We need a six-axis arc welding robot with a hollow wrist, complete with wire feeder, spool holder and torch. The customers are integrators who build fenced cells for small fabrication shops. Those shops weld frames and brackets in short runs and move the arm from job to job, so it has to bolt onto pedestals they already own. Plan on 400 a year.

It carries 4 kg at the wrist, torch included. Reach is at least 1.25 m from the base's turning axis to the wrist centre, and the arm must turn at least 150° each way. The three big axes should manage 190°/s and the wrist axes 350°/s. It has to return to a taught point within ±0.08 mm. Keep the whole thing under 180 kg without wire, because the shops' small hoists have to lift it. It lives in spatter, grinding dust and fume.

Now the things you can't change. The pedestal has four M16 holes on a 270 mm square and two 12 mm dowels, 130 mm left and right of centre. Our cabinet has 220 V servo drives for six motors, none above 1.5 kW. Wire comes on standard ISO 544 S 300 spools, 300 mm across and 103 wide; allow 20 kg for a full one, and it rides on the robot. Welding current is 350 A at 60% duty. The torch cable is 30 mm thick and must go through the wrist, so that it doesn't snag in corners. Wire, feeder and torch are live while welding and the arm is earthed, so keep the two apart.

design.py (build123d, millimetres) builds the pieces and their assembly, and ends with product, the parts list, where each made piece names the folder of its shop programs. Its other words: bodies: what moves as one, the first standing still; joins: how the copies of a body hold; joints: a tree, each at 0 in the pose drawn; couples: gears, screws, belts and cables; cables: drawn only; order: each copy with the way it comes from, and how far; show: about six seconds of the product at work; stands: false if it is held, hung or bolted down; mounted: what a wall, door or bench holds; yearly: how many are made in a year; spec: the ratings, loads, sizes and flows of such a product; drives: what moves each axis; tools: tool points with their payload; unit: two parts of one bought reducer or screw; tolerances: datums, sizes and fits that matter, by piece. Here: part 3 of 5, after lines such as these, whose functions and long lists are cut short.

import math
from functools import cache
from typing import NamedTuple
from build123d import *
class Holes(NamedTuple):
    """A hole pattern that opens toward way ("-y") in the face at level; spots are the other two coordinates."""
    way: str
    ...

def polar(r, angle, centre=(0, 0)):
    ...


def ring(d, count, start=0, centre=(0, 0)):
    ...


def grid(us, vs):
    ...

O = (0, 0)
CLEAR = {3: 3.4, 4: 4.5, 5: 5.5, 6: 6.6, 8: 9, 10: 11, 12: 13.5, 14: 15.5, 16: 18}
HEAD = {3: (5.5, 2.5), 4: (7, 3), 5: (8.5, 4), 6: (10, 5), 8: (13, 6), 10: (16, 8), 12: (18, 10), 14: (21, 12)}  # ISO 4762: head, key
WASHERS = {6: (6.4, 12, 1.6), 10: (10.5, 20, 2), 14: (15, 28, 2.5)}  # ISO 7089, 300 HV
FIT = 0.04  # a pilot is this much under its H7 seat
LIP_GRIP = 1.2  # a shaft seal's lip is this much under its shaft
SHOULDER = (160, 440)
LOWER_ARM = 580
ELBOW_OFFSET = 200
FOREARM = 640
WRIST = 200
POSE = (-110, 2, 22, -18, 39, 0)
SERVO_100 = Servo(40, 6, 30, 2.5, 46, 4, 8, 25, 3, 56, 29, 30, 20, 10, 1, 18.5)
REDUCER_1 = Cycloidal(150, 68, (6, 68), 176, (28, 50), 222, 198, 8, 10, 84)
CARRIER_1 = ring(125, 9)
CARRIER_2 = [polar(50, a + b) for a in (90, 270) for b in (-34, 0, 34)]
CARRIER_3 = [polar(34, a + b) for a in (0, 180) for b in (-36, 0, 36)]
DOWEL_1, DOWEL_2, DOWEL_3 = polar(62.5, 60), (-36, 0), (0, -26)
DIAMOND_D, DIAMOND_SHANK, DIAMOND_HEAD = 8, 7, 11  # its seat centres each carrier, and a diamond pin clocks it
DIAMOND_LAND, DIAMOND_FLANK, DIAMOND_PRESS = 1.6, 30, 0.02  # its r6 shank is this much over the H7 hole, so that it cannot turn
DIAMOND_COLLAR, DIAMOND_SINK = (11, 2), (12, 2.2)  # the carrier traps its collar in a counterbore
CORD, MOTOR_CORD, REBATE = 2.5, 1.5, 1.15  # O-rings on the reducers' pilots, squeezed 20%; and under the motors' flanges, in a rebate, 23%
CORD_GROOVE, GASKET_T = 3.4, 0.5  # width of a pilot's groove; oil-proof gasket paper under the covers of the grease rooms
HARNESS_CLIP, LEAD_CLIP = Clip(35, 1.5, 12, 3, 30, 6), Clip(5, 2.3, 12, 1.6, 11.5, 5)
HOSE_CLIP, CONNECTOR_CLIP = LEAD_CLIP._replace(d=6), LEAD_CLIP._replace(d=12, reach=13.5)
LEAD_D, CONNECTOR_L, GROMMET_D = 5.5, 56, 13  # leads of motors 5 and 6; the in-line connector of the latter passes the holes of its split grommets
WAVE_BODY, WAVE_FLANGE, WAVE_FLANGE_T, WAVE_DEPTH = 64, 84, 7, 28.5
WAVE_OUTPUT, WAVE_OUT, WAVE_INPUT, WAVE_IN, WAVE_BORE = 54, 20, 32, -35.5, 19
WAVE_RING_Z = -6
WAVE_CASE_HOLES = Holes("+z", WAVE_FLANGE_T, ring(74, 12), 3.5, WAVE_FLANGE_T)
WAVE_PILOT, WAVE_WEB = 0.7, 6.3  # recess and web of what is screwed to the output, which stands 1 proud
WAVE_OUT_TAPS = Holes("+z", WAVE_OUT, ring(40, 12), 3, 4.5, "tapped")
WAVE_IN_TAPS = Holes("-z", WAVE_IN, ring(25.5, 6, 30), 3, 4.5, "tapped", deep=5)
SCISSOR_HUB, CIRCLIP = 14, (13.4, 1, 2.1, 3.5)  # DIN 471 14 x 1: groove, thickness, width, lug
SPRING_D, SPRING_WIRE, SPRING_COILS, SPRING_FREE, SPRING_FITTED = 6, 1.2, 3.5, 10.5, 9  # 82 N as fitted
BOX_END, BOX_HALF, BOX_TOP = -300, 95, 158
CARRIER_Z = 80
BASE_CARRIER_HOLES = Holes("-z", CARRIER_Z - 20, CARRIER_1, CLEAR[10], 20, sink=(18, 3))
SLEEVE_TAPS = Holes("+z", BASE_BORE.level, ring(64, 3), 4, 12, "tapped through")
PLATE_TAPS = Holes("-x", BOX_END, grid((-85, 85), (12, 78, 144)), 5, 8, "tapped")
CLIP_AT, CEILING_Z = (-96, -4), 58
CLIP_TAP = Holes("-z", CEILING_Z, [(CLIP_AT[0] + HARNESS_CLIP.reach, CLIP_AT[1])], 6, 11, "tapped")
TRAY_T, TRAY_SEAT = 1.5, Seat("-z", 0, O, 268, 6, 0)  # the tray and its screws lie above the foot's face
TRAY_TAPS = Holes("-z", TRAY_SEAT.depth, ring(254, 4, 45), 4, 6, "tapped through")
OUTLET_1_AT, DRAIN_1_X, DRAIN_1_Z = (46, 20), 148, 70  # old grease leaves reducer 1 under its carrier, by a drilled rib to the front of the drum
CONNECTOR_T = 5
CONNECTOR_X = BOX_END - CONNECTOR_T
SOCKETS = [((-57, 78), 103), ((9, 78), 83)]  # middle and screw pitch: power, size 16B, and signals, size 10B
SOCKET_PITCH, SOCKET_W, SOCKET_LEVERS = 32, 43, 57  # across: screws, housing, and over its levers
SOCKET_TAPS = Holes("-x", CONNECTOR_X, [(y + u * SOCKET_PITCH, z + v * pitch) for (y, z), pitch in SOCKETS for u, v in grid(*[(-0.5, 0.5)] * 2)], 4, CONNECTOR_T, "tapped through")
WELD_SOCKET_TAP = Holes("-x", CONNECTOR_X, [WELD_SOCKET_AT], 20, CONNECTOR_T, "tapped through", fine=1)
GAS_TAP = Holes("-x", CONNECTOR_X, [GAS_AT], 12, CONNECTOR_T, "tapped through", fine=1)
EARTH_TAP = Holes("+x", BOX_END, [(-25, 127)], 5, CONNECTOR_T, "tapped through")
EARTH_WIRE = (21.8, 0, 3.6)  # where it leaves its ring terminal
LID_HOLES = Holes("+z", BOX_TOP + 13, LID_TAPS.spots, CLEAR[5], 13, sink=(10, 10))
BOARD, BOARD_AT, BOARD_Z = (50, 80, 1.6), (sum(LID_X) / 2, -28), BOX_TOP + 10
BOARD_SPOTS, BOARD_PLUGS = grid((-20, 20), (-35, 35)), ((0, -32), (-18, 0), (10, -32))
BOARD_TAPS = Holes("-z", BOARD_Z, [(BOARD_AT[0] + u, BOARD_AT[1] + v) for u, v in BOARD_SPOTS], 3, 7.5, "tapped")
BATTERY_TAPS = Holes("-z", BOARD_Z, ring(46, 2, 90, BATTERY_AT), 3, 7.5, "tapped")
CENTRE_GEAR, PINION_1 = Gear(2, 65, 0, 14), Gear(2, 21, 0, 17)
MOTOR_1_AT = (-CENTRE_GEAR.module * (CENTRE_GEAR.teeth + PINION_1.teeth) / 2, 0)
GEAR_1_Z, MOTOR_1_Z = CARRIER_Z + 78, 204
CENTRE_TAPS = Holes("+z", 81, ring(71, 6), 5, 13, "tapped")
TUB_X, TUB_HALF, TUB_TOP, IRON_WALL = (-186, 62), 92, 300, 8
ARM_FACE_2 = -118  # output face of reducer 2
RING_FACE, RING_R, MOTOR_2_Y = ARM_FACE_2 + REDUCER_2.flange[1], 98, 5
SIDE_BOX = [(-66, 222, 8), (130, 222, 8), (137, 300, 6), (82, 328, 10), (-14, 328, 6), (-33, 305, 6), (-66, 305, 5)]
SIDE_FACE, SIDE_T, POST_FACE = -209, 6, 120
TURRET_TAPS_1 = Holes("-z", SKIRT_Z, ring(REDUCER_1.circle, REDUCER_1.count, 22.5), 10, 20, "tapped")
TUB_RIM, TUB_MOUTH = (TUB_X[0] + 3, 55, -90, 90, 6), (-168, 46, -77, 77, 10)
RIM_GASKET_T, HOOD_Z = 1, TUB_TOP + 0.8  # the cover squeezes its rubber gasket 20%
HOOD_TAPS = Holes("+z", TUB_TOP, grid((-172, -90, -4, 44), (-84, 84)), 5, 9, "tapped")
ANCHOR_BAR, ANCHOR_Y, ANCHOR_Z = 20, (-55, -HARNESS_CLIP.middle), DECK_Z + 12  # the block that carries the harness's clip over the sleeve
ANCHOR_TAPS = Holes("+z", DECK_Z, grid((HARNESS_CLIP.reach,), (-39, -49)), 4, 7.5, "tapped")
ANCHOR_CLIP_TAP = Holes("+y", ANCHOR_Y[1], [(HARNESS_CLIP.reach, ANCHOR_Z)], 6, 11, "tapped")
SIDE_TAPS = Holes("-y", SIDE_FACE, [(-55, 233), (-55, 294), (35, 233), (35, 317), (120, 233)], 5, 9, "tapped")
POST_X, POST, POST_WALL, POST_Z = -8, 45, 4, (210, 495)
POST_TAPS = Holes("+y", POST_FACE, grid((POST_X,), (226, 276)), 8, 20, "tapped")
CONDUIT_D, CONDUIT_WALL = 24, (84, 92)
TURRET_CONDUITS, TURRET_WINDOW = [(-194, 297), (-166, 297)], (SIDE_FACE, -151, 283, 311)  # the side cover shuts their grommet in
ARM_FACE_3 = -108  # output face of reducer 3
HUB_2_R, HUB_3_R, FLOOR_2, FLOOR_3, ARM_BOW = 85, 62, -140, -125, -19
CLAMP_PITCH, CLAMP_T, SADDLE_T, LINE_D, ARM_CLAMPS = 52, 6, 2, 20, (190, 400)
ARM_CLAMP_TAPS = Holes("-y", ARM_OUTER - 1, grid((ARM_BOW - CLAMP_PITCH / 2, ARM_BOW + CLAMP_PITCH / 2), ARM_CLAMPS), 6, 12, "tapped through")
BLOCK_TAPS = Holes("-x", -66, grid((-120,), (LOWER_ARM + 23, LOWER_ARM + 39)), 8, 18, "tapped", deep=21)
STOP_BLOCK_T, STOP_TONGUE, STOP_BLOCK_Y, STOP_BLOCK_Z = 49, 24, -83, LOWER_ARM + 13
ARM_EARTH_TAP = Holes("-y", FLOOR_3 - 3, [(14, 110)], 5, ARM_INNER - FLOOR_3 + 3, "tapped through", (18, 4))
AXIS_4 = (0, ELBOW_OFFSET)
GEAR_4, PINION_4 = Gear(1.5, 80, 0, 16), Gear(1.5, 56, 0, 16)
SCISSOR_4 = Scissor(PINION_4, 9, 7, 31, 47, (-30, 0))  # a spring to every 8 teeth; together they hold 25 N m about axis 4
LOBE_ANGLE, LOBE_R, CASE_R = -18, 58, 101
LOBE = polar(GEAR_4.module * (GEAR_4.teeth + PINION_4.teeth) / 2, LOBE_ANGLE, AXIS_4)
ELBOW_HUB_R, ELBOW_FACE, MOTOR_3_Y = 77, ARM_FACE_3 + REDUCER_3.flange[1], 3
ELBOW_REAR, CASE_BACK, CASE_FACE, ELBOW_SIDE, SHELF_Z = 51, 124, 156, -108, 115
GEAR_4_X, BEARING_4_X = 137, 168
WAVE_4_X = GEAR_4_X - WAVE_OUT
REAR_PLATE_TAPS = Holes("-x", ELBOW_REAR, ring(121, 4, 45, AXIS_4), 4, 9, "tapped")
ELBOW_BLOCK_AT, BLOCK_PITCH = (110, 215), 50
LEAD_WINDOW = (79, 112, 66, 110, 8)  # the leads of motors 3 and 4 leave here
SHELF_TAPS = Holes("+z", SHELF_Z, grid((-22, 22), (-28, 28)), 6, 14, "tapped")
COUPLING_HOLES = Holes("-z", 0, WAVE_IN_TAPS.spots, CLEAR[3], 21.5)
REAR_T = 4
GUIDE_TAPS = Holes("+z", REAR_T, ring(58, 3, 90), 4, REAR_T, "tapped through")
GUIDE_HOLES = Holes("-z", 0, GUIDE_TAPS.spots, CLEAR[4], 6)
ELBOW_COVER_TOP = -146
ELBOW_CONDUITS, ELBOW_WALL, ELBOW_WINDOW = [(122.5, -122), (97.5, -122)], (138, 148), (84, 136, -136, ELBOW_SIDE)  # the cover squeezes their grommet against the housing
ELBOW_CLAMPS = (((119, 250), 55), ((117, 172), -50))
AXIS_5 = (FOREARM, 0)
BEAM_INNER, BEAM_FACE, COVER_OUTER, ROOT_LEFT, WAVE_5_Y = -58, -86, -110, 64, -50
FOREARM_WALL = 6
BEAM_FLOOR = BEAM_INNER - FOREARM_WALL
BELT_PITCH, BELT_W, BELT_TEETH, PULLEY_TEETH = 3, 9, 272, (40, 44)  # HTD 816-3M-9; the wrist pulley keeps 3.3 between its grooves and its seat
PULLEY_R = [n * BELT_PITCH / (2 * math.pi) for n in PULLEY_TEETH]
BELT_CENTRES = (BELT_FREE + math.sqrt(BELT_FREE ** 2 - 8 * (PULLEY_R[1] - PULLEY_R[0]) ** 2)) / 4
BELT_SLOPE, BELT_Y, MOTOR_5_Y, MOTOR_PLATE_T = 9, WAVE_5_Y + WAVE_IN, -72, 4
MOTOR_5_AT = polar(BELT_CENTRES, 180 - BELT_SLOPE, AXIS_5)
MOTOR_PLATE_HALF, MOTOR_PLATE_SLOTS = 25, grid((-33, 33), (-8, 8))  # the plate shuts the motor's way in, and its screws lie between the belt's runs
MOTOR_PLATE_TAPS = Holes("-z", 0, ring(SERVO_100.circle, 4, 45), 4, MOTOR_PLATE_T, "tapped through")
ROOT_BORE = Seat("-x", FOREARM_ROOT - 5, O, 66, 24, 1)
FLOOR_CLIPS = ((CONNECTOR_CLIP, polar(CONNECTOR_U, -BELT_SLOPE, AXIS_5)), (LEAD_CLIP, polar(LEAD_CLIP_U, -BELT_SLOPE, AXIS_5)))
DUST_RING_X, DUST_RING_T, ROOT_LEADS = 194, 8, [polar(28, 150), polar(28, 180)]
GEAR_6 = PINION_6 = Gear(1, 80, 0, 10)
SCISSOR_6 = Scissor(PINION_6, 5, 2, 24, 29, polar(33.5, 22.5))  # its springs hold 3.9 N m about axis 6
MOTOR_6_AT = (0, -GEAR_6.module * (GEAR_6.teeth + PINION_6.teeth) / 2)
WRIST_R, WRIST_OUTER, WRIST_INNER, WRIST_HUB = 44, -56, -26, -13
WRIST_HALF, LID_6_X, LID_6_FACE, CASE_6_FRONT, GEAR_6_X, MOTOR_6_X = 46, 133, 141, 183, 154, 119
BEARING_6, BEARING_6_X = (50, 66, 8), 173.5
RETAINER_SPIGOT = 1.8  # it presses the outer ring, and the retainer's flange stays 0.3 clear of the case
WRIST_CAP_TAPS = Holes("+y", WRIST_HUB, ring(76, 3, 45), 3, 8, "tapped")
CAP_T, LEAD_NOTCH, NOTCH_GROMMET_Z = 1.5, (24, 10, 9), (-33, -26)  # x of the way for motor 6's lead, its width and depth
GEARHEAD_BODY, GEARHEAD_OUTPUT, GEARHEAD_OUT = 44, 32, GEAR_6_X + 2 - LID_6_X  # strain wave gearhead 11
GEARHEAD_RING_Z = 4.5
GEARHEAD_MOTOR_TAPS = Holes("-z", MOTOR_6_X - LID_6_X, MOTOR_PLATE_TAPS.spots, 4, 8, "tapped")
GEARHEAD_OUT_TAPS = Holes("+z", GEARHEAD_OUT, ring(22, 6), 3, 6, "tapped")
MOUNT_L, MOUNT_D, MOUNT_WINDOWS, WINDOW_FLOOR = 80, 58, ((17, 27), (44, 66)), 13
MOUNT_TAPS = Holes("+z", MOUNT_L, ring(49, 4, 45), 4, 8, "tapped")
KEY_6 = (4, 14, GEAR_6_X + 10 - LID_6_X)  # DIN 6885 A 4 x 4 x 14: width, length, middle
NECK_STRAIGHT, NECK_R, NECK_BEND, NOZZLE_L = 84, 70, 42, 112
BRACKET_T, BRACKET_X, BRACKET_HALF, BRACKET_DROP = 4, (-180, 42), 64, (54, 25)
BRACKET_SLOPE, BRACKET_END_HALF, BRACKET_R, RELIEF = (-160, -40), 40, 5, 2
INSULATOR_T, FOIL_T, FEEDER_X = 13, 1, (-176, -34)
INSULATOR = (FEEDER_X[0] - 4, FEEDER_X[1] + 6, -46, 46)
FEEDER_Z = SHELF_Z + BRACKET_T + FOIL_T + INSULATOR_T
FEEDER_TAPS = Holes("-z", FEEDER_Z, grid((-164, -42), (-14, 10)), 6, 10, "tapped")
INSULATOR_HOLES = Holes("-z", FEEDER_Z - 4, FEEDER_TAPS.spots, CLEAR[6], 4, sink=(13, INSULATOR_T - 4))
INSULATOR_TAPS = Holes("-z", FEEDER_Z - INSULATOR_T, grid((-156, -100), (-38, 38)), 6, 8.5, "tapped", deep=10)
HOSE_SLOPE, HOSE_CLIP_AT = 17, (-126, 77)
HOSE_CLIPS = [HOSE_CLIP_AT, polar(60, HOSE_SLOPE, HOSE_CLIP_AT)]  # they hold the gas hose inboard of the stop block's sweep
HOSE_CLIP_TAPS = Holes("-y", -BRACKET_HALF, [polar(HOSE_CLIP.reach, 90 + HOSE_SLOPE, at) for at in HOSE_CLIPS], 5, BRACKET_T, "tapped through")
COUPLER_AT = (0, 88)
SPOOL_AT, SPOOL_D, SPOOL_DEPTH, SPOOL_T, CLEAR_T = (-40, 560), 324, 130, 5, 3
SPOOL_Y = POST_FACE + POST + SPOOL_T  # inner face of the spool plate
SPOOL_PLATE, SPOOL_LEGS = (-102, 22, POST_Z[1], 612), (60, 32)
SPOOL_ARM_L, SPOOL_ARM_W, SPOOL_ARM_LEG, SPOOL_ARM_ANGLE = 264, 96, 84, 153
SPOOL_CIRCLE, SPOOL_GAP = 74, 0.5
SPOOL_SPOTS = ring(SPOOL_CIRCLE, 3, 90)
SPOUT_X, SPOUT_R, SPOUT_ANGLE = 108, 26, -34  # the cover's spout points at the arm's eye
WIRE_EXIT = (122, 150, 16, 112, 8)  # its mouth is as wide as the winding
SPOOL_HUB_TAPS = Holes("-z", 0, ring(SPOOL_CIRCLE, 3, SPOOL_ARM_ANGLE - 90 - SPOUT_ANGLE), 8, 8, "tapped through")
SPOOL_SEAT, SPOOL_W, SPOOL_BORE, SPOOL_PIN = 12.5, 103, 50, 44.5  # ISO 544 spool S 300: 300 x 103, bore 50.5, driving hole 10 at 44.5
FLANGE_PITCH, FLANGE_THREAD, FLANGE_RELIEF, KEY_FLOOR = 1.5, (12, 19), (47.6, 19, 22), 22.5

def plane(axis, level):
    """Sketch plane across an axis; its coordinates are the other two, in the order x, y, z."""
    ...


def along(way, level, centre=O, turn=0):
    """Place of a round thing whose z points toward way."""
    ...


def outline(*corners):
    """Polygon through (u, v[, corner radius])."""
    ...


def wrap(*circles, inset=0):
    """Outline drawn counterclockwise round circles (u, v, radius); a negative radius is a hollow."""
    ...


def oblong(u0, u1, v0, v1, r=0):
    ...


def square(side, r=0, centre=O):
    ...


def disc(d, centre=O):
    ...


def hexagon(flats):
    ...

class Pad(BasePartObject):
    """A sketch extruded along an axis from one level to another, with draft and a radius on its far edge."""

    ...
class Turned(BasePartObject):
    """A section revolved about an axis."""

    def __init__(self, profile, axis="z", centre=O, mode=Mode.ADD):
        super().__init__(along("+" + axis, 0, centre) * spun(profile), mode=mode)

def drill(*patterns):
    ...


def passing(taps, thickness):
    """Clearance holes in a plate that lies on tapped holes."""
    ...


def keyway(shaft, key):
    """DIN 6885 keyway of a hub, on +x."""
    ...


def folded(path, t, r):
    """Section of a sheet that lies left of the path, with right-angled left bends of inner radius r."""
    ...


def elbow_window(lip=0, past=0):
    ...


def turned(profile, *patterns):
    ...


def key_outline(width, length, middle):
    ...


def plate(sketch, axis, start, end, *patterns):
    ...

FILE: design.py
def make_connector_plate():
    with BuildPart() as panel:
        Pad(oblong(-92, 92, 4, 152, 5), "x", BOX_END, CONNECTOR_X)
        for (y, z), pitch in SOCKETS:
            Pad(oblong(y - 17.5, y + 17.5, z - pitch / 2 + 9, z + pitch / 2 - 9, 2), "x", BOX_END, CONNECTOR_X, mode=Mode.SUBTRACT)  # cut-outs for sizes 16B and 10B
        drill(passing(PLATE_TAPS, CONNECTOR_T), SOCKET_TAPS, WELD_SOCKET_TAP, GAS_TAP, EARTH_TAP)
    return panel.part


TURRET_CLAMP, TURRET_BLOCK_AT = ((90, 271), -72), (25, 274)
SIDE_CLAMP_TAPS = Holes("-y", SIDE_FACE - SIDE_T, ring(CLAMP_PITCH, 2, TURRET_CLAMP[1], TURRET_CLAMP[0]), 6, SIDE_T, "tapped through")
SIDE_BLOCK_TAPS = Holes("+y", SIDE_FACE, ring(BLOCK_PITCH, 2, 0, TURRET_BLOCK_AT), 4, SIDE_T, "tapped through")


def make_side_cover():
    return plate(outline(*SIDE_BOX), "y", SIDE_FACE, SIDE_FACE - SIDE_T, passing(SIDE_TAPS, SIDE_T), SIDE_CLAMP_TAPS, SIDE_BLOCK_TAPS)


def make_floor_tray():
    z = TRAY_SEAT.depth
    return plate(disc(TRAY_SEAT.d - 1), "z", z - TRAY_T, z, passing(TRAY_TAPS, TRAY_T), Holes("+z", z, [(-50, 50)], 6, TRAY_T))  # with a drain beside the loop


def make_rim_gasket():
    with BuildPart() as gasket:
        Pad(oblong(*TUB_RIM), "z", TUB_TOP, TUB_TOP + RIM_GASKET_T)
        Pad(oblong(*TUB_MOUTH), "z", TUB_TOP, TUB_TOP + RIM_GASKET_T, mode=Mode.SUBTRACT)
        drill(passing(HOOD_TAPS, RIM_GASKET_T))
    return gasket.part


def make_clamp_plate():
    return plate(oblong(-36, 36, -11, 11, 3), "z", 0, CLAMP_T, Holes("+z", CLAMP_T, ring(CLAMP_PITCH, 2), CLEAR[6], CLAMP_T))


def make_rear_plate():
    return plate(disc(131), "z", 0, REAR_T, GUIDE_TAPS, Holes("+z", REAR_T, [O], 46.5, REAR_T), Holes("+z", REAR_T, [(y, z - ELBOW_OFFSET) for y, z in REAR_PLATE_TAPS.spots], CLEAR[4], REAR_T))


def make_dust_ring():
    with BuildPart() as felt:
        Pad(disc(ROOT_BORE.d + 0.5), "z", 0, DUST_RING_T)
        for u, v in ROOT_LEADS:  # the leads are laid in through slits, with their plugs on
            Pad(wrap((u, v, 0.3), (1.5 * u, 1.5 * v, 0.3)), "z", 0, DUST_RING_T, mode=Mode.SUBTRACT)
        drill(Holes("-z", 0, [O], 46.2, DUST_RING_T), Holes("-z", 0, ROOT_LEADS, LEAD_D, DUST_RING_T))
    return felt.part


def make_motor_plate():
    with BuildPart() as carrier:
        Pad(oblong(-41, 41, -MOTOR_PLATE_HALF, MOTOR_PLATE_HALF, 5), "z", 0, MOTOR_PLATE_T)
        for x, y in MOTOR_PLATE_SLOTS:
            Pad(wrap((x - 2, y, CLEAR[4] / 2), (x + 2, y, CLEAR[4] / 2)), "z", 0, MOTOR_PLATE_T, mode=Mode.SUBTRACT)  # the belt is tensioned in these slots
        drill(MOTOR_PLATE_TAPS, Holes("-z", 0, [O], SERVO_100.pilot + 0.2, MOTOR_PLATE_T))
    return carrier.part


def make_wrist_cap():
    return plate(disc(85), "y", WRIST_HUB, WRIST_HUB + CAP_T, passing(WRIST_CAP_TAPS, CAP_T))


def insulator_outline():
    return oblong(*INSULATOR, 4)


def make_insulating_plate():
    return plate(insulator_outline(), "z", FEEDER_Z - INSULATOR_T, FEEDER_Z, INSULATOR_HOLES, INSULATOR_TAPS)


def make_insulating_foil():
    return plate(insulator_outline(), "z", INSULATOR_TAPS.level - FOIL_T, INSULATOR_TAPS.level, BRACKET_HOLES)


BRACKET_HOLES = passing(INSULATOR_TAPS, FOIL_T + BRACKET_T)
COUPLER_TAP = Holes("-x", BRACKET_X[0] - RELIEF - 2 * BRACKET_T, [COUPLER_AT], 12, BRACKET_T, "tapped through", fine=1)


def make_feeder_bracket():
    (x0, x1), t, top = BRACKET_X, BRACKET_T, SHELF_Z + BRACKET_T
    low, high = (top - drop for drop in BRACKET_DROP)
    with BuildPart() as bracket:
        Pad(folded([(BRACKET_HALF, low), (BRACKET_HALF, top), (-BRACKET_HALF, top), (-BRACKET_HALF, low)], t, BRACKET_R), "x", x0, x1)
        Pad(outline((BRACKET_SLOPE[0], low), (x1, low), (x1, high), (BRACKET_SLOPE[1], high)), "y", -BRACKET_HALF, BRACKET_HALF, mode=Mode.SUBTRACT)
        Pad(folded([(x0, top), (COUPLER_TAP.level, top), (COUPLER_TAP.level, low)], t, BRACKET_R), "y", -BRACKET_END_HALF, BRACKET_END_HALF)
        drill(passing(SHELF_TAPS, t), BRACKET_HOLES, COUPLER_TAP, HOSE_CLIP_TAPS)
    return bracket.part


POST_HOLES = passing(POST_TAPS, POST_WALL)
POST_ACCESS = Holes("+y", POST_FACE + POST, POST_TAPS.spots, 16, POST_WALL)

def make_spool_post():
    middle = (POST_X, POST_FACE + POST / 2)
    with BuildPart() as post:
        Pad(square(POST, 2 * POST_WALL, middle), "z", *POST_Z)
        Pad(square(POST - 2 * POST_WALL, POST_WALL, middle), "z", *POST_Z, mode=Mode.SUBTRACT)
        drill(POST_HOLES, POST_ACCESS)
    return post.part


def spool_holes(level, t):
    return Holes("-y", level, [(SPOOL_AT[0] + x, SPOOL_AT[1] + z) for x, z in SPOOL_SPOTS], CLEAR[8], t), Holes("-y", level, [SPOOL_AT], 20, t)


def make_spool_plate():
    t, y, (x0, x1, z0, z1) = SPOOL_T, SPOOL_Y + SPOOL_T, SPOOL_PLATE
    with BuildPart() as head:
        Pad(folded([(y - SPOOL_LEGS[0], z0), (y, z0), (y, z1)], t, t), "x", x0 + 2 * t + RELIEF, x1)
        Pad(folded([(x1, y), (x0, y), (x0, y - SPOOL_LEGS[1])], t, t), "z", z0 + 2 * t + RELIEF, z1)
        drill(*spool_holes(SPOOL_Y, t))
    return head.part


SPOOL_ARM_HOLES = Holes("-z", 0, ring(SPOOL_CIRCLE, 3, SPOOL_ARM_ANGLE - 90), CLEAR[8], SPOOL_T), Holes("-z", 0, [O], 20, SPOOL_T)
EYE_Z, EYE_T = 60, 6  # the wire is live: its eye sits in a laminate plate, 7 clear of the steel
GUIDE_EYE_TAP = Holes("+x", SPOOL_ARM_L + EYE_T, [(0, EYE_Z)], 12, EYE_T, "tapped through", fine=1)
EYE_ROOM = Holes("+x", SPOOL_ARM_L, GUIDE_EYE_TAP.spots, 32, SPOOL_T)
EYE_PLATE_TAPS = Holes("+x", SPOOL_ARM_L, grid((-28, 28), (EYE_Z,)), 5, SPOOL_T, "tapped through")
EYE_PLATE = (-38, 38, EYE_Z - 22, EYE_Z + 22, 4)


def make_spool_arm():
    with BuildPart() as arm:
        Pad(folded([(-SPOOL_ARM_W / 2, 0), (SPOOL_ARM_L, 0), (SPOOL_ARM_L, SPOOL_ARM_LEG)], SPOOL_T, SPOOL_T), "y", -SPOOL_ARM_W / 2, SPOOL_ARM_W / 2)
        drill(*SPOOL_ARM_HOLES, EYE_ROOM, EYE_PLATE_TAPS)
    return arm.part


def make_eye_plate():
    return plate(oblong(*EYE_PLATE), "x", SPOOL_ARM_L, GUIDE_EYE_TAP.level, GUIDE_EYE_TAP, passing(EYE_PLATE_TAPS, EYE_T))


def make_spool_back():
    return plate(spool_outline(0), "z", 0, CLEAR_T, Holes("-z", 0, SPOOL_HUB_TAPS.spots, CLEAR[8], CLEAR_T))


def spool_outline(wall):
    r = SPOOL_D / 2
    return wrap((0, 0, r), (SPOUT_X + 10, 126, -10), (SPOUT_X - SPOUT_R, r - SPOUT_R, SPOUT_R), inset=wall)


def spool_dome(wall):
    with BuildPart() as dome:
        Pad(spool_outline(wall), "z", SPOOL_GAP, SPOOL_DEPTH - wall, 3, 18 - wall)
    return dome.part


SPOOL_CAP_TAP = Holes("+z", SPOOL_DEPTH - 2, [O], 8, 16, "tapped")
SPOOL_COVER_HOLES = passing(SPOOL_CAP_TAP, 2)


def make_spool_cover():
    with BuildPart() as cover:
        add(spool_dome(0))
        add(spool_dome(2), mode=Mode.SUBTRACT)
        Pad(oblong(*WIRE_EXIT), "x", SPOUT_X - 22, SPOUT_X + 4, mode=Mode.SUBTRACT)
        drill(SPOOL_COVER_HOLES)
    return cover.part


def make_battery_board():
    w, l, t = BOARD
    return plate(oblong(-w / 2, w / 2, -l / 2, l / 2), "z", 0, t, Holes("+z", t, BOARD_SPOTS, 3.2, t))


# ---------------------------------------------------------------- bought parts
@cache
def make_screw(d, length):
    head, key = HEAD[d]
    with BuildPart() as screw:
        Turned([(0, -length), (d, -length, min(0.12 * d, 0.6)), (d, 0), (head, 0), (head, d, 0.1 * d), (0, d)])
        Pad(hexagon(key), "z", 0.45 * d, d, mode=Mode.SUBTRACT)
    return screw.part


@cache
def make_set_screw(d, length):
    with BuildPart() as screw:
        Turned([(0, -length), (d, -length, 0.12 * d), (d, 0), (0, 0)])
        Pad(hexagon(d / 2), "z", 0, -d / 2, mode=Mode.SUBTRACT)
    return screw.part


@cache
def make_washer(size):
    d, outer, t = WASHERS[size]
    return turned([(d, 0), (outer, 0), (outer, t), (d, t)])


@cache
def make_circlip():
    d, t, width, lug = CIRCLIP
    with BuildPart() as circlip:
        Pad(oblong(-5, 5, -d, -0.3 * d), "z", 0, t)
        Pad(disc(d + 2 * lug), "z", 0, t, mode=Mode.INTERSECT)
        Pad(disc(d + 1.6 * width, (0, 0.2 * width)), "z", 0, t)
        Pad(oblong(-1.65, 1.65, -d, 0), "z", 0, t, mode=Mode.SUBTRACT)
        drill(Holes("-z", 0, [O], d, t), Holes("-z", 0, grid((-3.35, 3.35), (-7.8,)), 1.7, t))
    return circlip.part


@cache
def make_dowel(d, length):
    return turned([(0, 0), (d, 0, 0.1 * d), (d, length, 0.1 * d), (0, length)])


@cache
def make_diamond_pin():
    """The head bears on two lands toward y, and is relieved toward x."""
    head, shank, slope = DIAMOND_D - FIT, DIAMOND_D + DIAMOND_PRESS, math.tan(math.radians(DIAMOND_FLANK))
    waist = (DIAMOND_LAND + slope * math.sqrt(head ** 2 - DIAMOND_LAND ** 2)) / 2
    collar, top = DIAMOND_COLLAR
    tip = top + DIAMOND_HEAD
    with BuildPart() as pin:
        Turned([(0, top), (head, top), (head, tip, 0.8), (0, tip)])
        Pad(outline((waist, 0), (0, waist / slope), (-waist, 0), (0, -waist / slope)), "z", top, tip, mode=Mode.INTERSECT)
        Turned([(0, -DIAMOND_SHANK), (shank, -DIAMOND_SHANK, 0.8), (shank, 0), (collar, 0), (collar, top), (0, top)])
    return pin.part


@cache
def make_o_ring(d, cord):
    with BuildPart() as o_ring:
        Torus((d + cord) / 2, cord / 2)
    return o_ring.part


@cache
def make_seal(d, outer, w):
    lip = d + 0.3 * (outer - d)
    return turned([(lip, 0), (outer, 0, 0.3), (outer, w, 0.3), (outer - 0.25 * (outer - d), w), (outer - 0.25 * (outer - d), 0.3 * w), (lip + 1.5, 0.3 * w), (lip + 1, 0.95 * w), (lip, 0.95 * w), (d - LIP_GRIP, 0.75 * w), (d - LIP_GRIP, 0.65 * w), (lip, 0.25 * w)])


def cord_groove(pilot, z):
    """The groove of an O-ring in a pilot's section, rising."""
    d, neck, half = pilot - FIT, pilot - 1.6 * CORD, CORD_GROOVE / 2
    return [(d, z - half), (neck, z - half), (neck, z + half), (d, z + half)]


def race(pitch_d, z, roller, gap):
    """The V of a row of rollers in a ring's section, rising."""
    return [(pitch_d + gap, z - roller), (pitch_d + gap + 2 * roller, z), (pitch_d + gap, z + roller)]


def make_outer_ring(size, *patterns):
    d, outer, w = size
    pitch_d = (d + outer) / 2
    return turned([(pitch_d + 0.2, 0), (outer, 0, 0.5), (outer, w, 0.5), (pitch_d + 0.2, w), *race(pitch_d, w / 2, w / 4, 0.2)[::-1]], *patterns)


def make_inner_ring(size, *patterns):
    d, outer, w = size
    pitch_d = (d + outer) / 2
    return turned([(d, 0, 0.5), (pitch_d, 0), *race(pitch_d, w / 2, w / 4, 0), (pitch_d, w), (d, w, 0.5)], *patterns)


def servo_section(m):
    """The frame's square, with its corners cut back for the screws."""
    a, b = m.frame / 2, (m.circle / 2 - HEAD[m.screw][0] / 2 - 0.5) * math.sqrt(2) - m.frame / 2
    return outline(*[(u, v, m.frame / 16) for u, v in ((a, -b), (a, b), (b, a), (-b, a), (-a, b), (-a, -b), (-b, -a), (b, -a))])


def rotor_section(m, gap):
    back, core = -m.stator_l - m.brake_l - 5, 0.45 * m.frame + 2 * gap
    return [(0, back - gap), (m.shaft + 2 * gap, back - gap), (m.shaft + 2 * gap, 10 - m.stator_l - gap), (core, 10 - m.stator_l - gap), (core, gap - m.flange - 4), (m.shaft + 2 * gap, gap - m.flange - 4), (m.shaft + 2 * gap, m.shaft_l, 0.5), (0, m.shaft_l)]


def servo_plugs(m):
    """Where the leads leave the encoder cap's plugs, toward +x."""
    z = -m.stator_l - m.brake_l - m.cap_l / 2
    return [(0, m.aside, z)] if m.aside else [(m.cap_d / 2 + 0.7 * m.plug_d, y * 0.6 * m.plug_d, z) for y in ((0,), (-1, 1))[m.plugs - 1]]


@cache
def make_stator(m):
    with BuildPart() as stator:
        Pad(square(m.frame, m.frame / 12), "z", 0, -m.flange)
        Pad(servo_section(m), "z", -m.flange, -m.stator_l)
        Turned([(0, 0), (m.pilot - FIT, 0), (m.pilot - FIT, m.pilot_h, 0.5), (0, m.pilot_h)])
        Turned(rotor_section(m, 0.08), mode=Mode.SUBTRACT)
        drill(Holes("+z", 0, ring(m.circle, 4, 45), CLEAR[m.screw], m.flange))
    return stator.part


@cache
def make_brake(m):
    with BuildPart() as brake:
        Pad(servo_section(m), "z", -m.stator_l, -m.stator_l - m.brake_l, edge=m.frame / 30)
        Turned(rotor_section(m, 0.5), mode=Mode.SUBTRACT)
    return brake.part


@cache
def make_encoder(m):
    with BuildPart() as encoder:
        Pad(square(m.cap_d, m.cap_d / 5), "z", -m.stator_l - m.brake_l, -m.stator_l - m.brake_l - m.cap_l, edge=m.cap_d / 12)
        for x, y, z in servo_plugs(m):
            if m.aside:
                Pad(oblong(0, y + 3.5, z - m.plug_d / 2, z + m.plug_d / 2, 2), "x", x - 1.2 * m.plug_d, x)
            else:
                Turned([(0, 0), (m.plug_d, 0), (m.plug_d, x, 1), (0, x)], "x", (y, z))
        Turned(rotor_section(m, 0.5), mode=Mode.SUBTRACT)
    return encoder.part


@cache
def make_rotor(m):
    with BuildPart() as rotor:
        Turned(rotor_section(m, -0.01))
        Pad(key_outline(m.key - 0.02, 0.6 * m.shaft_l, 0.62 * m.shaft_l), "x", 0, m.shaft / 2 + 0.4 * m.key)
    return rotor.part


def make_reducer_case(u):
    (z0, z1), (f0, f1), inner = u.case, u.flange, u.output + 0.2
    profile = [(inner, z0), (u.pilot - FIT, z0, 1), (u.pilot - FIT, f0), (u.outer, f0, 1), (u.outer, f1, 0.5), (u.pilot - FIT, f1), *cord_groove(u.pilot, f1 + 7.7), (u.pilot - FIT, z1, 1), (inner, z1)]
    return turned(profile + race(u.output, z1 - 7, 3, 0.2)[::-1] + race(u.output, z0 + 8, 3, 0.2)[::-1], Holes("-z", f0, ring(u.circle, u.count, 180 / u.count), CLEAR[u.screw], f1 - f0))


def make_reducer_carrier(u, through, *patterns):
    d, inner = u.output - FIT, u.input_d + 0.2
    outside = [(d, 0, 0.8), *race(d, u.case[0] + 8, 3, 0), *race(d, u.case[1] - 7, 3, 0), (d, u.length, 1)]
    return turned([(through, 0), *outside, (inner, u.length), *race(inner, u.length - 10, 3, 0)[::-1], (inner, u.length - 25), (through, u.length - 25)], *patterns)


CARRIER_HOLES_1 = (Holes("-z", 0, CARRIER_1, 10, 18, "tapped"), Holes("-z", 0, [DOWEL_1], 8, 12, "reamed"), Holes("-z", 0, [OUTLET_1_AT], 8, REDUCER_1.length))
CARRIER_HOLES_2 = (Holes("-z", 0, CARRIER_2, 14, 22, "tapped"), Holes("-z", 0, [DOWEL_2], 8, 12, "reamed"))
CARRIER_HOLES_3 = (Holes("-z", 0, CARRIER_3, 10, 19, "tapped"), Holes("-z", 0, [(DOWEL_3[0], -DOWEL_3[1])], 8, 12, "reamed"))


def make_centre_shaft():
    u = REDUCER_1
    return turned([(56, u.length - 24), (u.input_d - FIT, u.length - 24), *race(u.input_d - FIT, u.length - 10, 3, 0), (u.input_d - FIT, CENTRE_TAPS.level, 0.5), (56, CENTRE_TAPS.level)], CENTRE_TAPS)


def make_input_gear(u, m, motor_face):
    floor, top = motor_face - m.shaft_l - 1, motor_face - m.pilot_h - 3
    with BuildPart() as gear:
        Turned([(0, u.length - 24), (u.input_d, u.length - 24), *race(u.input_d, u.length - 10, 3, 0), (u.input_d, top, 1), (m.shaft, top, 1), (m.shaft, floor), (0, floor)])
        Pad(keyway(m.shaft, m.key), "z", floor, top, mode=Mode.SUBTRACT)
    return gear.part


@cache
def make_wave_housing():
    d, inner = WAVE_BODY - FIT, WAVE_OUTPUT + 0.2
    return turned([(24.2, -WAVE_DEPTH), (d, -WAVE_DEPTH, 0.8), *cord_groove(WAVE_BODY, WAVE_RING_Z), (d, 0), (WAVE_FLANGE, 0), (WAVE_FLANGE, WAVE_FLANGE_T), (d, WAVE_FLANGE_T), (d, WAVE_OUT - 1, 0.8), (inner, WAVE_OUT - 1), *race(inner, 10, -1.5, 0), (inner, 2), (24.2, 2), *race(24.2, -14, 2.5, 0)[::-1]], WAVE_CASE_HOLES)


@cache
def make_wave_output():
    d = WAVE_OUTPUT - FIT
    return turned([(24.6, 2.3), (d, 2.3), *race(d, 10, -1.5, 0)[::-1], (d, WAVE_OUT, 0.3), (29, WAVE_OUT), (29, WAVE_OUT - 1), (24.6, WAVE_OUT - 1)], WAVE_OUT_TAPS)


@cache
def make_wave_input():
    return turned([(WAVE_BORE, WAVE_IN), (WAVE_INPUT - FIT, WAVE_IN, 0.4), (WAVE_INPUT - FIT, -WAVE_DEPTH - 0.4), (24, -WAVE_DEPTH - 0.4), *race(24, -14, 2.5, 0), (24, WAVE_OUT + 1, 0.5), (WAVE_BORE, WAVE_OUT + 1)], WAVE_IN_TAPS)


def make_gearhead_housing():
    back, d, inner = GEARHEAD_MOTOR_TAPS.level, GEARHEAD_BODY - FIT, GEARHEAD_OUTPUT + 0.2
    profile = [(SERVO_100.pilot, back, 0.4), (58, back, 0.5), (58, 0), (d, 0), *cord_groove(GEARHEAD_BODY, GEARHEAD_RING_Z), (d, 18, 0.8), (inner, 18), *race(inner, 15, 1.5, 0)[::-1], (inner, 12.3), (16.2, 12.3), *race(16.2, 0, 2, 0)[::-1], (16.2, back + 3), (SERVO_100.pilot, back + 3)]
    return turned(profile, GEARHEAD_MOTOR_TAPS, Holes("-z", back, ring(51, 4), CLEAR[3], -back))


def make_gearhead_output():
    d = GEARHEAD_OUTPUT - FIT
    return turned([(0, 12.6), (d, 12.6), *race(d, 15, 1.5, 0), (d, GEARHEAD_OUT, 0.4), (0, GEARHEAD_OUT)], GEARHEAD_OUT_TAPS)


def make_gearhead_input():
    with BuildPart() as generator:
        Turned([(SERVO_100.shaft, -10, 0.5), (16, -10), *race(16, 0, 2, 0), (16, 12), (SERVO_100.shaft, 12)])
        Pad(keyway(SERVO_100.shaft, SERVO_100.key), "z", -10, 12, mode=Mode.SUBTRACT)
    return generator.part


def make_lock_nut():
    with BuildPart() as nut:
        Turned([(50, 0, 0.5), (66, 0, 1.5), (66, 8, 0.5), (50, 8, 0.5)])
        with PolarLocations(33, 4):
            Box(5, 6, 20, mode=Mode.SUBTRACT)
    return nut.part


def make_key():
    return plate(key_outline(*KEY_6), "x", KEY_FLOOR, 26.5)


BELT_LEAN = math.asin((PULLEY_R[0] - PULLEY_R[1]) / BELT_CENTRES)
BELT_RUN = BELT_CENTRES * math.cos(BELT_LEAN)


def on_belt(s, h):
    """The point s along the belt, clockwise from the top of the motor pulley, and h outside its pitch line."""
    (r1, r2), a = PULLEY_R, BELT_LEAN
    if s < BELT_RUN:
        return (r1 + h) * math.sin(a) + s * math.cos(a), (r1 + h) * math.cos(a) - s * math.sin(a)
    if (s := s - BELT_RUN) < r2 * (math.pi - 2 * a):
        return polar(r2 + h, 90 - math.degrees(a + s / r2), (BELT_CENTRES, 0))
    if (s := s - r2 * (math.pi - 2 * a)) < BELT_RUN:
        return BELT_CENTRES + (r2 + h) * math.sin(a) - s * math.cos(a), -(r2 + h) * math.cos(a) - s * math.sin(a)
    return polar(r1 + h, math.degrees(a - (s - BELT_RUN) / r1) - 90)


def make_belt():
    tooth = ((-1, -0.38), (-0.45, -1.5), (0.45, -1.5), (1, -0.38))
    with BuildPart() as belt:
        Pad(wrap((0, 0, PULLEY_R[0] + 0.8), (BELT_CENTRES, 0, PULLEY_R[1] + 0.8)), "z", -BELT_W / 2, BELT_W / 2)
        Pad(Face(Wire.make_polygon([on_belt((k + 0.5) * BELT_PITCH + u, h) for k in range(BELT_TEETH) for u, h in tooth])), "z", -BELT_W, BELT_W, mode=Mode.SUBTRACT)
    return belt.part


def pulley(teeth, profile, *patterns, key=None):
    r = teeth * BELT_PITCH / (2 * math.pi) - 0.38
    with BuildPart() as piece:
        Turned([*profile[0], (2 * r + 4, -6), (2 * r + 4, -5), (2 * r, -5), (2 * r, 5), (2 * r + 4, 5), (2 * r + 4, 6), *profile[1]])
        with PolarLocations(r, teeth):
            Pad(outline((0.3, 1.15), (-1.28, 0.65), (-1.28, -0.65), (0.3, -1.15)), "z", -5, 5, mode=Mode.SUBTRACT)
        if key:
            Pad(keyway(*key), "z", -6, 12, mode=Mode.SUBTRACT)
        drill(*patterns)
    return piece.part


PULLEY_TAP = Holes("+y", 9, [(0, 9)], 3, 6, "tapped through")
PULLEY_HOLES = Holes("+z", 4.5, WAVE_IN_TAPS.spots, CLEAR[3], 4.5, sink=(6, 1.5))


def make_motor_pulley():
    return pulley(PULLEY_TEETH[0], ([(SERVO_100.shaft, -6, 0.4)], [(18, 6), (18, 12, 0.4), (SERVO_100.shaft, 12)]), PULLEY_TAP, key=(SERVO_100.shaft, SERVO_100.key))


def make_wrist_pulley():
    return pulley(PULLEY_TEETH[1], ([(18, 0), (WAVE_INPUT, 0), (WAVE_INPUT, -6, 0.5)], [(18, 6)]), PULLEY_HOLES)


@cache
def make_eye_bolt():
    with BuildPart() as bolt:  # DIN 580 M10
        Turned([(0, -17), (10, -17, 0.9), (10, 0), (25, 0), (25, 3.6), (5.6, 8), (0, 8)])
        with Locations(Location((0, 0, 22.5), (90, 0, 0))):
            Torus(17.5, 5)
    return bolt.part


@cache
def make_buffer():
    return turned([(0, -12), (8, -12, 0.7), (8, 0), (25, 0), (25, 17, 2), (0, 17)])


def make_grease_plug():
    return make_set_screw(10, 8)


@cache
def make_fitting(thread, stud, flats, body, length, through):
    """A gland, socket or coupling that is screwed into a wall."""
    with BuildPart() as fitting:
        Turned([(0, -stud), (thread, -stud, 0.5), (thread, 0), (0.8 * body, 0.1), (0.8 * body, 0.35 * length), (body, 0.35 * length), (body, 0.8 * length), (0.75 * body, length), (0, length)])
        Pad(hexagon(flats), "z", 0, 5)
        if through:
            Hole(through / 2)
    return fitting.part


@cache
def make_panel_nut(d, flats, t):
    return plate(hexagon(flats), "z", 0, t, Holes("-z", 0, [O], d, t))


def make_ring_terminal():
    x, y, z = EARTH_WIRE
    with BuildPart() as terminal:
        Pad(wrap((0, 0, 4.75), (9, 0, 2.4)), "z", 0, 1)
        Pad(disc(6.7, (y, z)), "x", 8.3, x)
        drill(Holes("-z", 0, [O], 5.3, 1))
    return terminal.part


def make_lead_grommet():
    x0, x1, z0, z1, r = LEAD_WINDOW
    with BuildPart() as grommet:
        for lip, y0, y1 in ((3, 3, 0), (0.2, 0, -10), (2, -10, -12)):  # a lip on each side of the wall
            Pad(oblong(x0 - lip, x1 + lip, z0 - lip, z1 + lip, r + lip), "y", y0, y1)
        drill(*(Holes("+y", 3, [spot], d, 15) for spot, d in (((105, 81), 8), ((94, 79), 6), ((86, 97), 7))))
    return grommet.part


def conduit_grommet(window, axis, wall, lips, spots):
    """It fills a window in a wall, holds by its lips, and grips the two conduits in their corrugations."""
    with BuildPart() as grommet:
        Pad(window(0.2), axis, *wall)
        for lip in lips:
            Pad(window(1.8), axis, *lip)
        drill(Holes("-" + axis, wall[0] - 3, spots, CONDUIT_D, 20))
    return grommet.part


def make_turret_grommet():
    (y0, y1, z0, z1), (x0, x1) = TURRET_WINDOW, CONDUIT_WALL
    return conduit_grommet(lambda lip: oblong(y0, y1 + lip, z0 - lip, z1 + lip), "x", CONDUIT_WALL, [(x0, x0 - 3), (x1, x1 + 2)], TURRET_CONDUITS)


def make_elbow_grommet():
    return conduit_grommet(elbow_window, "z", ELBOW_WALL, [(ELBOW_WALL[1], ELBOW_WALL[1] + 3)], ELBOW_CONDUITS)


def split_grommet(wall):
    d = GROMMET_D
    return turned([(LEAD_D, 1.5, 0.8), (d + 4, 1.5, 0.5), (d + 4, 0), (d + 0.3, 0), (d + 0.3, -wall), (d + 1.6, -wall), (d - 1, -wall - 1.5), (LEAD_D, -wall - 1.5, 0.8)])


def make_can_grommet():
    return split_grommet(3.5)


def make_floor_grommet():
    return split_grommet(FOREARM_WALL)


def make_hub_grommet():
    x, w, depth = LEAD_NOTCH
    grip = Holes("-z", NOTCH_GROMMET_Z[0], [(x, WRIST_HUB - depth / 2)], LEAD_D - 0.3, w)
    return plate(oblong(x - w / 2 - 0.2, x + w / 2 + 0.2, WRIST_HUB - depth, WRIST_HUB + 0.4), "z", *NOTCH_GROMMET_Z, grip)


def make_lead_connector():
    d, end = CONNECTOR_CLIP.d, CONNECTOR_L / 2
    return turned([(0, -end), (8, -end), (d, 8 - end), (d, 8), (d - 2, 8), (d - 2, 9), (d, 9), (d, end - 8), (8, end), (0, end)])


@cache
def make_saddle():
    r, t = LINE_D / 2, SADDLE_T
    with BuildPart() as saddle:
        Pad(outline((-34, 0), (-r, 0, 2 * t), (-r, 2 * r, r - 0.1), (r, 2 * r, r - 0.1), (r, 0, 2 * t), (34, 0), (34, t), (r + t, t, t), (r + t, 2 * r + t, r + t - 0.1), (-r - t, 2 * r + t, r + t - 0.1), (-r - t, t, t), (-34, t)), "y", -7, 7)
        drill(Holes("-z", 0, ring(CLAMP_PITCH, 2), CLEAR[6], t))
    return saddle.part


def make_socket(pitch):
    w, end = SOCKET_W / 2, pitch / 2
    with BuildPart() as socket:
        Pad(oblong(-w, w, -end - 5, end + 5, 4), "z", 0, 4)
        Pad(oblong(-w, w, 5 - end, end - 5, 4), "z", 4, 28)
        for side in (-1, 1):
            Pad(wrap((side * (end - 26), 16, 5), (side * (end - 12), 23, 4)), "x", -SOCKET_LEVERS / 2, SOCKET_LEVERS / 2)
        Pad(oblong(-17, 17, 9.5 - end, end - 9.5, 3), "z", 0, -16)
        Pad(oblong(-18, 18, 8.5 - end, end - 8.5, 3), "z", 28, 18, mode=Mode.SUBTRACT)
        drill(Holes("+z", 18, grid((-9, 0, 9), range(-21, 22, 14)), 3, 8), Holes("+z", 4, grid((-SOCKET_PITCH / 2, SOCKET_PITCH / 2), (-end, end)), CLEAR[4], 4))
    return socket.part


@cache
def make_clip(c):
    with BuildPart() as clip:
        Pad(disc(2 * c.middle, (0, c.middle)), "y", -c.width / 2, c.width / 2)
        Pad(outline((0, -c.width / 2), (c.reach + 6, -c.width / 2, 4), (c.reach + 6, c.width / 2, 4), (0, c.width / 2)), "z", 0, c.legs)
        drill(Holes("+y", c.width / 2, [(0, c.middle)], c.d, c.width), Holes("-z", 0, [(c.reach, 0)], CLEAR[c.screw], c.legs))
    return clip.part


@cache
def make_plug_block():
    with BuildPart() as block:
        Pad(oblong(-30, 30, -28, 28, 3), "z", 0, 5)
        Pad(oblong(-20, 20, -28, 28, 3), "z", 5, 27)
        drill(Holes("-z", 0, ring(BLOCK_PITCH, 2), CLEAR[4], 5))
    return block.part


def make_battery_pack():
    with BuildPart() as pack:
        Pad(oblong(-8, 8, -27, 27, 3), "z", 0, 2)
        Pad(oblong(-29, 29, -17, 17, 3), "z", 0, 17, edge=2)
        drill(Holes("-z", 0, ring(46, 2, 90), CLEAR[3], 2))
    return pack.part


FEED_ROLLS = [*grid((-140, -70), (ELBOW_OFFSET - 16, ELBOW_OFFSET + 16)), (-105, ELBOW_OFFSET - 26)]
FEEDER_TOP, FEEDER_MOTOR_AT = 246, (62, 262)
KNOB_TAPS = Holes("+z", FEEDER_TOP, grid((FEEDER_X[0] + 10, FEEDER_X[1] - 10), (0,)), 6, 10, "tapped")
OUTLET_GAS = Holes("-z", ELBOW_OFFSET - 13, [(-6, 0)], 2.5, 13)


def make_feeder_frame():
    with BuildPart() as frame:
        Pad(oblong(*FEEDER_X, FEEDER_Z, FEEDER_TOP, 5), "y", -24, 20)
        Pad(oblong(FEEDER_X[0] + 12, FEEDER_X[1] - 12, FEEDER_Z + 14, FEEDER_TOP - 8, 4), "y", -24, 10, mode=Mode.SUBTRACT)
        Turned([(0, -210), (12, -210, 1), (12, -200), (18, -200), (18, -186), (14, -186), (14, FEEDER_X[0]), (0, FEEDER_X[0])], "x", AXIS_4)
        Pad(disc(3, AXIS_4), "x", -210, FEEDER_X[1], mode=Mode.SUBTRACT)
        drill(FEEDER_TAPS, KNOB_TAPS)
    return frame.part


def make_feeder_plate():
    with BuildPart() as carrier:
        Pad(oblong(FEEDER_X[0] + 12, FEEDER_X[1] - 12, FEEDER_Z + 14, FEEDER_TOP - 8, 4), "y", 10, 6)
        for x in (-140, -70):
            Pad(wrap((x, ELBOW_OFFSET + 19, 16), ((x - 105) / 2 + math.copysign(6, -105 - x), ELBOW_OFFSET + 26, 10)), "y", -6, -12)  # pressure arms
        Pad(oblong(-120, -90, ELBOW_OFFSET + 20, ELBOW_OFFSET + 34), "y", 6, -12)
        Turned([(0, 6), (8, 6), (8, -8), (16, -8), (16, -16, 1.5), (0, -16)], "y", (-105, ELBOW_OFFSET + 8))  # thumb screw of the middle wire guide
        drill(Holes("-y", -12, FEED_ROLLS[1:4:2], 8.2, 6))
    return carrier.part


def make_feed_rolls():
    with BuildPart() as rolls:
        for at, d in zip(FEED_ROLLS, (33, 33, 33, 33, 41)):
            cap = -12.2 if at[1] > ELBOW_OFFSET else -7
            Turned([(0, 6), (d, 6, 1), (d, -5.8, 1), (8, -5.8), (8, cap), (17, cap), (17, cap - 6, 1.5), (6, cap - 6), (6, cap - 3), (0, cap - 3)], "y", at)
    return rolls.part


def make_feeder_cover():
    with BuildPart() as cover:
        Pad(oblong(*FEEDER_X, FEEDER_Z + 2, FEEDER_TOP, 5), "y", -24, -32, edge=2)
        Pad(oblong(FEEDER_X[0] + 3, FEEDER_X[1] - 3, FEEDER_Z + 5, FEEDER_TOP - 3, 3), "y", -24, -29, mode=Mode.SUBTRACT)
    return cover.part


def make_pressure_knob():
    return turned([(0, -8), (6, -8, 0.5), (6, 0), (10, 0), (10, 12), (20, 16), (20, 46, 2), (0, 46)])


def make_feeder_motor():
    with BuildPart() as motor:
        Turned([(0, -118), (36, -118, 3), (36, -64), (58, -52), (58, -42), (66, -42), (66, 30, 2), (48, 30), (48, 42, 3), (0, 42)], "x", FEEDER_MOTOR_AT)
        for d, x in ((61, -51), (69, -24)):  # straps
            Pad(disc(d, FEEDER_MOTOR_AT), "x", x, x + 5)
        Pad(wrap((*FEED_ROLLS[-1], 38), (-105, FEEDER_MOTOR_AT[1] - 8, 18)), "y", 20, 71, edge=5)
    return motor.part


def make_feeder_outlet():
    with BuildPart() as outlet:
        Turned([(3, FEEDER_X[1]), (26, FEEDER_X[1]), (26, 6, 1), (3, 6)], "x", AXIS_4)
        Pad(oblong(FEEDER_X[1], -14, 178, 196, 2), "y", 0, -34)  # terminal of the welding line
        drill(OUTLET_GAS)
    return outlet.part


def make_gas_valve():
    return plate(oblong(FEEDER_X[1], 4, FEEDER_Z + 8, FEEDER_Z + 36, 3), "y", -22, 14)


def make_spool_axle():
    return turned([(0, 0), (90, 0, 0.5), (90, 8, 0.5), (20, 8), (20, 100), (34, 100), (34, 112, 1), (28, 112), (28, SPOOL_CAP_TAP.level, 0.5), (0, SPOOL_CAP_TAP.level)], SPOOL_HUB_TAPS, SPOOL_CAP_TAP)


def make_spool_hub():
    with BuildPart() as hub:
        Turned([(20.1, 8), (60, 8), (60, 8.5), (110, 8.5, 0.5), (110, SPOOL_SEAT, 0.5), (SPOOL_BORE, SPOOL_SEAT), (SPOOL_BORE, SPOOL_DEPTH - 4, 1), (40, SPOOL_DEPTH - 4), (40, 100), (20.1, 100)])
        Pad(disc(9, (SPOOL_PIN, 0)), "z", SPOOL_SEAT, SPOOL_SEAT + 14, edge=2)
    return hub.part


def make_spool_nut():
    with BuildPart() as nut:
        Turned([(SPOOL_BORE, 0, 0.5), (84, 0, 1), (84, 10, 2), (SPOOL_BORE, 10, 0.5)])
        drill(Holes("-z", 0, ring(92, 8), 16, 10))
    return nut.part


def make_cover_knob():
    return turned([(0, -14), (8, -14, 0.7), (8, 0), (28, 0), (28, 6), (40, 8), (40, 18, 2), (0, 18)])


def make_power_block():
    return turned([(0, 12), (20, 12, 1), (20, 36), (25, 36), (25, MOUNT_L), (0, MOUNT_L)])


def make_shock_sensor():
    return turned([(0, MOUNT_L), (MOUNT_D, MOUNT_L), (MOUNT_D, MOUNT_L + 6, 0.5), (40, MOUNT_L + 6), (40, 104), (0, 104)], passing(MOUNT_TAPS, 6))


def make_sensor_boot():
    return turned([(0, 104), *[(d, 104 + 6 * k + z) for k in range(4) for d, z in ((34, 0), (40, 3))], (34, 128), (0, 128)])


def make_neck_nut():
    return turned([(0, 128), (24, 128), (24, 138), (30, 138, 1), (30, 158, 2), (0, 158)])


def neck_end():
    return Pos(0, -NECK_R, MOUNT_L + NECK_STRAIGHT) * Rot(NECK_BEND, 0, 0) * Pos(0, NECK_R, 0)


def make_torch_neck():
    bend = MOUNT_L + NECK_STRAIGHT
    with BuildPart() as neck:
        Pad(disc(20), "z", 158, bend)
        revolve(plane("z", bend) * disc(20), Axis((0, -NECK_R, bend), (1, 0, 0)), NECK_BEND)
        with Locations(neck_end()):
            Pad(disc(20), "z", 0, 24)
    return neck.part


def make_nozzle_holder():
    return turned([(0, 24), (23, 24, 1), (23, 40, 1), (16, 40), (16, 52), (10, 52), (10, 80), (0, 80)])


def make_gas_nozzle():
    return turned([(16, 40), (20, 40), (20, 90), (15, NOZZLE_L), (13, NOZZLE_L), (16, 90)])


def make_contact_tip():
    return turned([(1.2, 80), (8, 80), (8, NOZZLE_L - 8), (4, NOZZLE_L), (1.2, NOZZLE_L)])


# ---------------------------------------------------------------- placing
BASE = Rot(0, 0, -POSE[0])
TURRET = Location()
ARM = Pos(SHOULDER[0], 0, SHOULDER[1]) * Rot(0, POSE[1], 0)

ELBOW = ARM * Pos(0, 0, LOWER_ARM) * Rot(0, POSE[2], 0)
FORE = ELBOW * Pos(0, 0, ELBOW_OFFSET) * Rot(POSE[3], 0, 0)
HAND = FORE * Pos(FOREARM, 0, 0) * Rot(0, POSE[4], 0)
TOOL = HAND * Rot(POSE[5], 0, 0)


def meshed(gear, pinion, line, turn=0):
    """Turn of a pinion that lies along line from a gear, so that tooth meets gap."""
    return line + 180 + (180 - (turn - line) * gear.teeth) / pinion.teeth


AT_REDUCER_1 = along("+z", CARRIER_Z)
AT_REDUCER_2, AT_REDUCER_3 = along("+y", ARM_FACE_2), along("+y", ARM_FACE_3)
AT_CASE_2 = along("+y", ARM_FACE_2, SHOULDER)
AT_MOTOR_1 = along("-z", MOTOR_1_Z, MOTOR_1_AT)
AT_MOTOR_2 = along("-y", MOTOR_2_Y, SHOULDER, 90)
AT_MOTOR_3 = ELBOW * along("-y", MOTOR_3_Y)
AT_MOTOR_4 = ELBOW * along("+x", ELBOW_REAR, LOBE, -90)
AT_MOTOR_5 = FORE * along("-y", MOTOR_5_Y, MOTOR_5_AT, 180)
AT_MOTOR_6 = HAND * along("+x", MOTOR_6_X, MOTOR_6_AT, 90)
TURN_1 = meshed(CENTRE_GEAR, PINION_1, 180)
AT_PINION_1 = along("+z", GEAR_1_Z - 1, MOTOR_1_AT, TURN_1)
AT_WAVE_4 = ELBOW * along("+x", WAVE_4_X, LOBE)
AT_OUTPUT_4 = AT_WAVE_4 * Rot(0, 0, meshed(GEAR_4, PINION_4, LOBE_ANGLE, POSE[3]) - SCISSOR_4.play)
AT_PINION_4 = AT_OUTPUT_4 * Pos(0, 0, WAVE_OUT - WAVE_PILOT)
AT_COUPLING = AT_WAVE_4 * Pos(0, 0, WAVE_IN - COUPLING_HOLES.depth)
AT_GEAR_4 = FORE * along("+x", GEAR_4_X)
AT_BEARING_4 = ELBOW * along("+x", BEARING_4_X, AXIS_4)
AT_REAR_PLATE = ELBOW * along("+x", ELBOW_REAR - REAR_T, AXIS_4)
AT_GUIDE = AT_REAR_PLATE * Pos(0, 0, -GUIDE_HOLES.depth)
AT_WAVE_5 = FORE * along("+y", WAVE_5_Y, AXIS_5)
PULLEY_TURNS = [90 - BELT_SLOPE - math.degrees(BELT_LEAN + s % BELT_PITCH / r) for s, r in zip((BELT_PITCH / 2, BELT_PITCH / 2 - BELT_RUN), PULLEY_R)]
AT_MOTOR_PULLEY = FORE * along("-y", BELT_Y, MOTOR_5_AT, PULLEY_TURNS[0])
AT_WRIST_PULLEY = FORE * along("-y", BELT_Y, AXIS_5, PULLEY_TURNS[1])
AT_GEARHEAD = HAND * along("+x", LID_6_X, MOTOR_6_AT)
AT_OUTPUT_6 = AT_GEARHEAD * Rot(0, 0, meshed(GEAR_6, PINION_6, -90, POSE[5]) - SCISSOR_6.play)
AT_PINION_6 = AT_OUTPUT_6 * Pos(0, 0, GEARHEAD_OUT - 2)
SCISSORS = ((AT_PINION_4, SCISSOR_4), (AT_PINION_6, SCISSOR_6))
AT_SPRINGS = [at * Rot(0, 0, s.play + 360 * k / s.springs) * along("+y", -SPRING_FITTED / 2, (s.track, s.joint)) for at, s in SCISSORS for k in range(s.springs)]
AT_LEAD_GUARD = FORE * along("-y", BEAM_FLOOR, AXIS_5, -BELT_SLOPE)
AT_HARNESS_CLIPS = [BASE * along("-z", CEILING_Z, CLIP_AT), along("+y", ANCHOR_Y[1], (0, ANCHOR_Z))]
AT_CONNECTOR_CLIP, AT_LEAD_CLIP = (FORE * along("-y", BEAM_FLOOR, at, -90 - BELT_SLOPE) for _, at in FLOOR_CLIPS)
AT_HOSE_CLIPS = [ELBOW * along("-y", -BRACKET_HALF, at, 90 + HOSE_SLOPE) for at in HOSE_CLIPS]
AT_RETAINER = HAND * along("+x", BEARING_6_X + BEARING_6[2] + RETAINER_SPIGOT)
AT_FLANGE, AT_TORCH = TOOL * along("+x", LID_6_X), TOOL * along("+x", WRIST)
AT_STOP_BLOCK = ARM * along("-y", STOP_BLOCK_Y, (BLOCK_TAPS.level, STOP_BLOCK_Z))
AT_SPOOL_ARM = along("+y", SPOOL_Y + SPOOL_T, SPOOL_AT, -SPOOL_ARM_ANGLE)
AT_SPOOL = AT_SPOOL_ARM * Pos(0, 0, SPOOL_T + CLEAR_T) * Rot(0, 0, SPOUT_ANGLE)
AT_EARTH = BASE * along("+x", BOX_END, *EARTH_TAP.spots, 180)
AT_ARM_EARTH = ARM * along("-y", ARM_EARTH_TAP.level, *ARM_EARTH_TAP.spots, 90)
AT_BOARD = BASE * along("-z", BOARD_Z, BOARD_AT)
AT_CLAMPS = [along("-y", SIDE_CLAMP_TAPS.level, *TURRET_CLAMP), *(ARM * along("-y", ARM_CLAMP_TAPS.level, (ARM_BOW, z)) for z in ARM_CLAMPS), *(ELBOW * along("-y", ELBOW_COVER_TOP, *c) for c in ELBOW_CLAMPS)]

# All screws are class 12.9 and go in with a medium threadlocker, which also seals those that reach a grease room.
# Screw sets: body, frame, holes, height of the heads over the holes' level, thread, length
SCREWS = {
    "sleeve": ("base", BASE, SLEEVE_TAPS, 5, 4, 12),
    "carrier 1": ("base", BASE, BASE_CARRIER_HOLES, 0, 10, 35),
    "connector plate": ("base", BASE, PLATE_TAPS, CONNECTOR_T, 5, 10),
    "earth": ("base", BASE, EARTH_TAP, 1, 5, 6),
    "sockets": ("base", BASE, SOCKET_TAPS, 4, 4, 8),
    "box lid": ("base", BASE, LID_HOLES, 0, 5, 20),
    "board": ("base", BASE, BOARD_TAPS, BOARD[2], 3, 8),
    "battery": ("base", BASE, BATTERY_TAPS, 2, 3, 8),
    "clip": ("base", BASE, CLIP_TAP, HARNESS_CLIP.legs, 6, 12),
    "tray": ("base", BASE, TRAY_TAPS, TRAY_T, 4, 8),
    "turret clip": ("turret", TURRET, ANCHOR_CLIP_TAP, HARNESS_CLIP.legs, 6, 12),
    "clip block": ("turret", TURRET, ANCHOR_TAPS, ANCHOR_BAR, 4, 25),
    "case 1": ("turret", TURRET, TURRET_TAPS_1, REDUCER_1.flange[1] - REDUCER_1.flange[0], 10, 35),
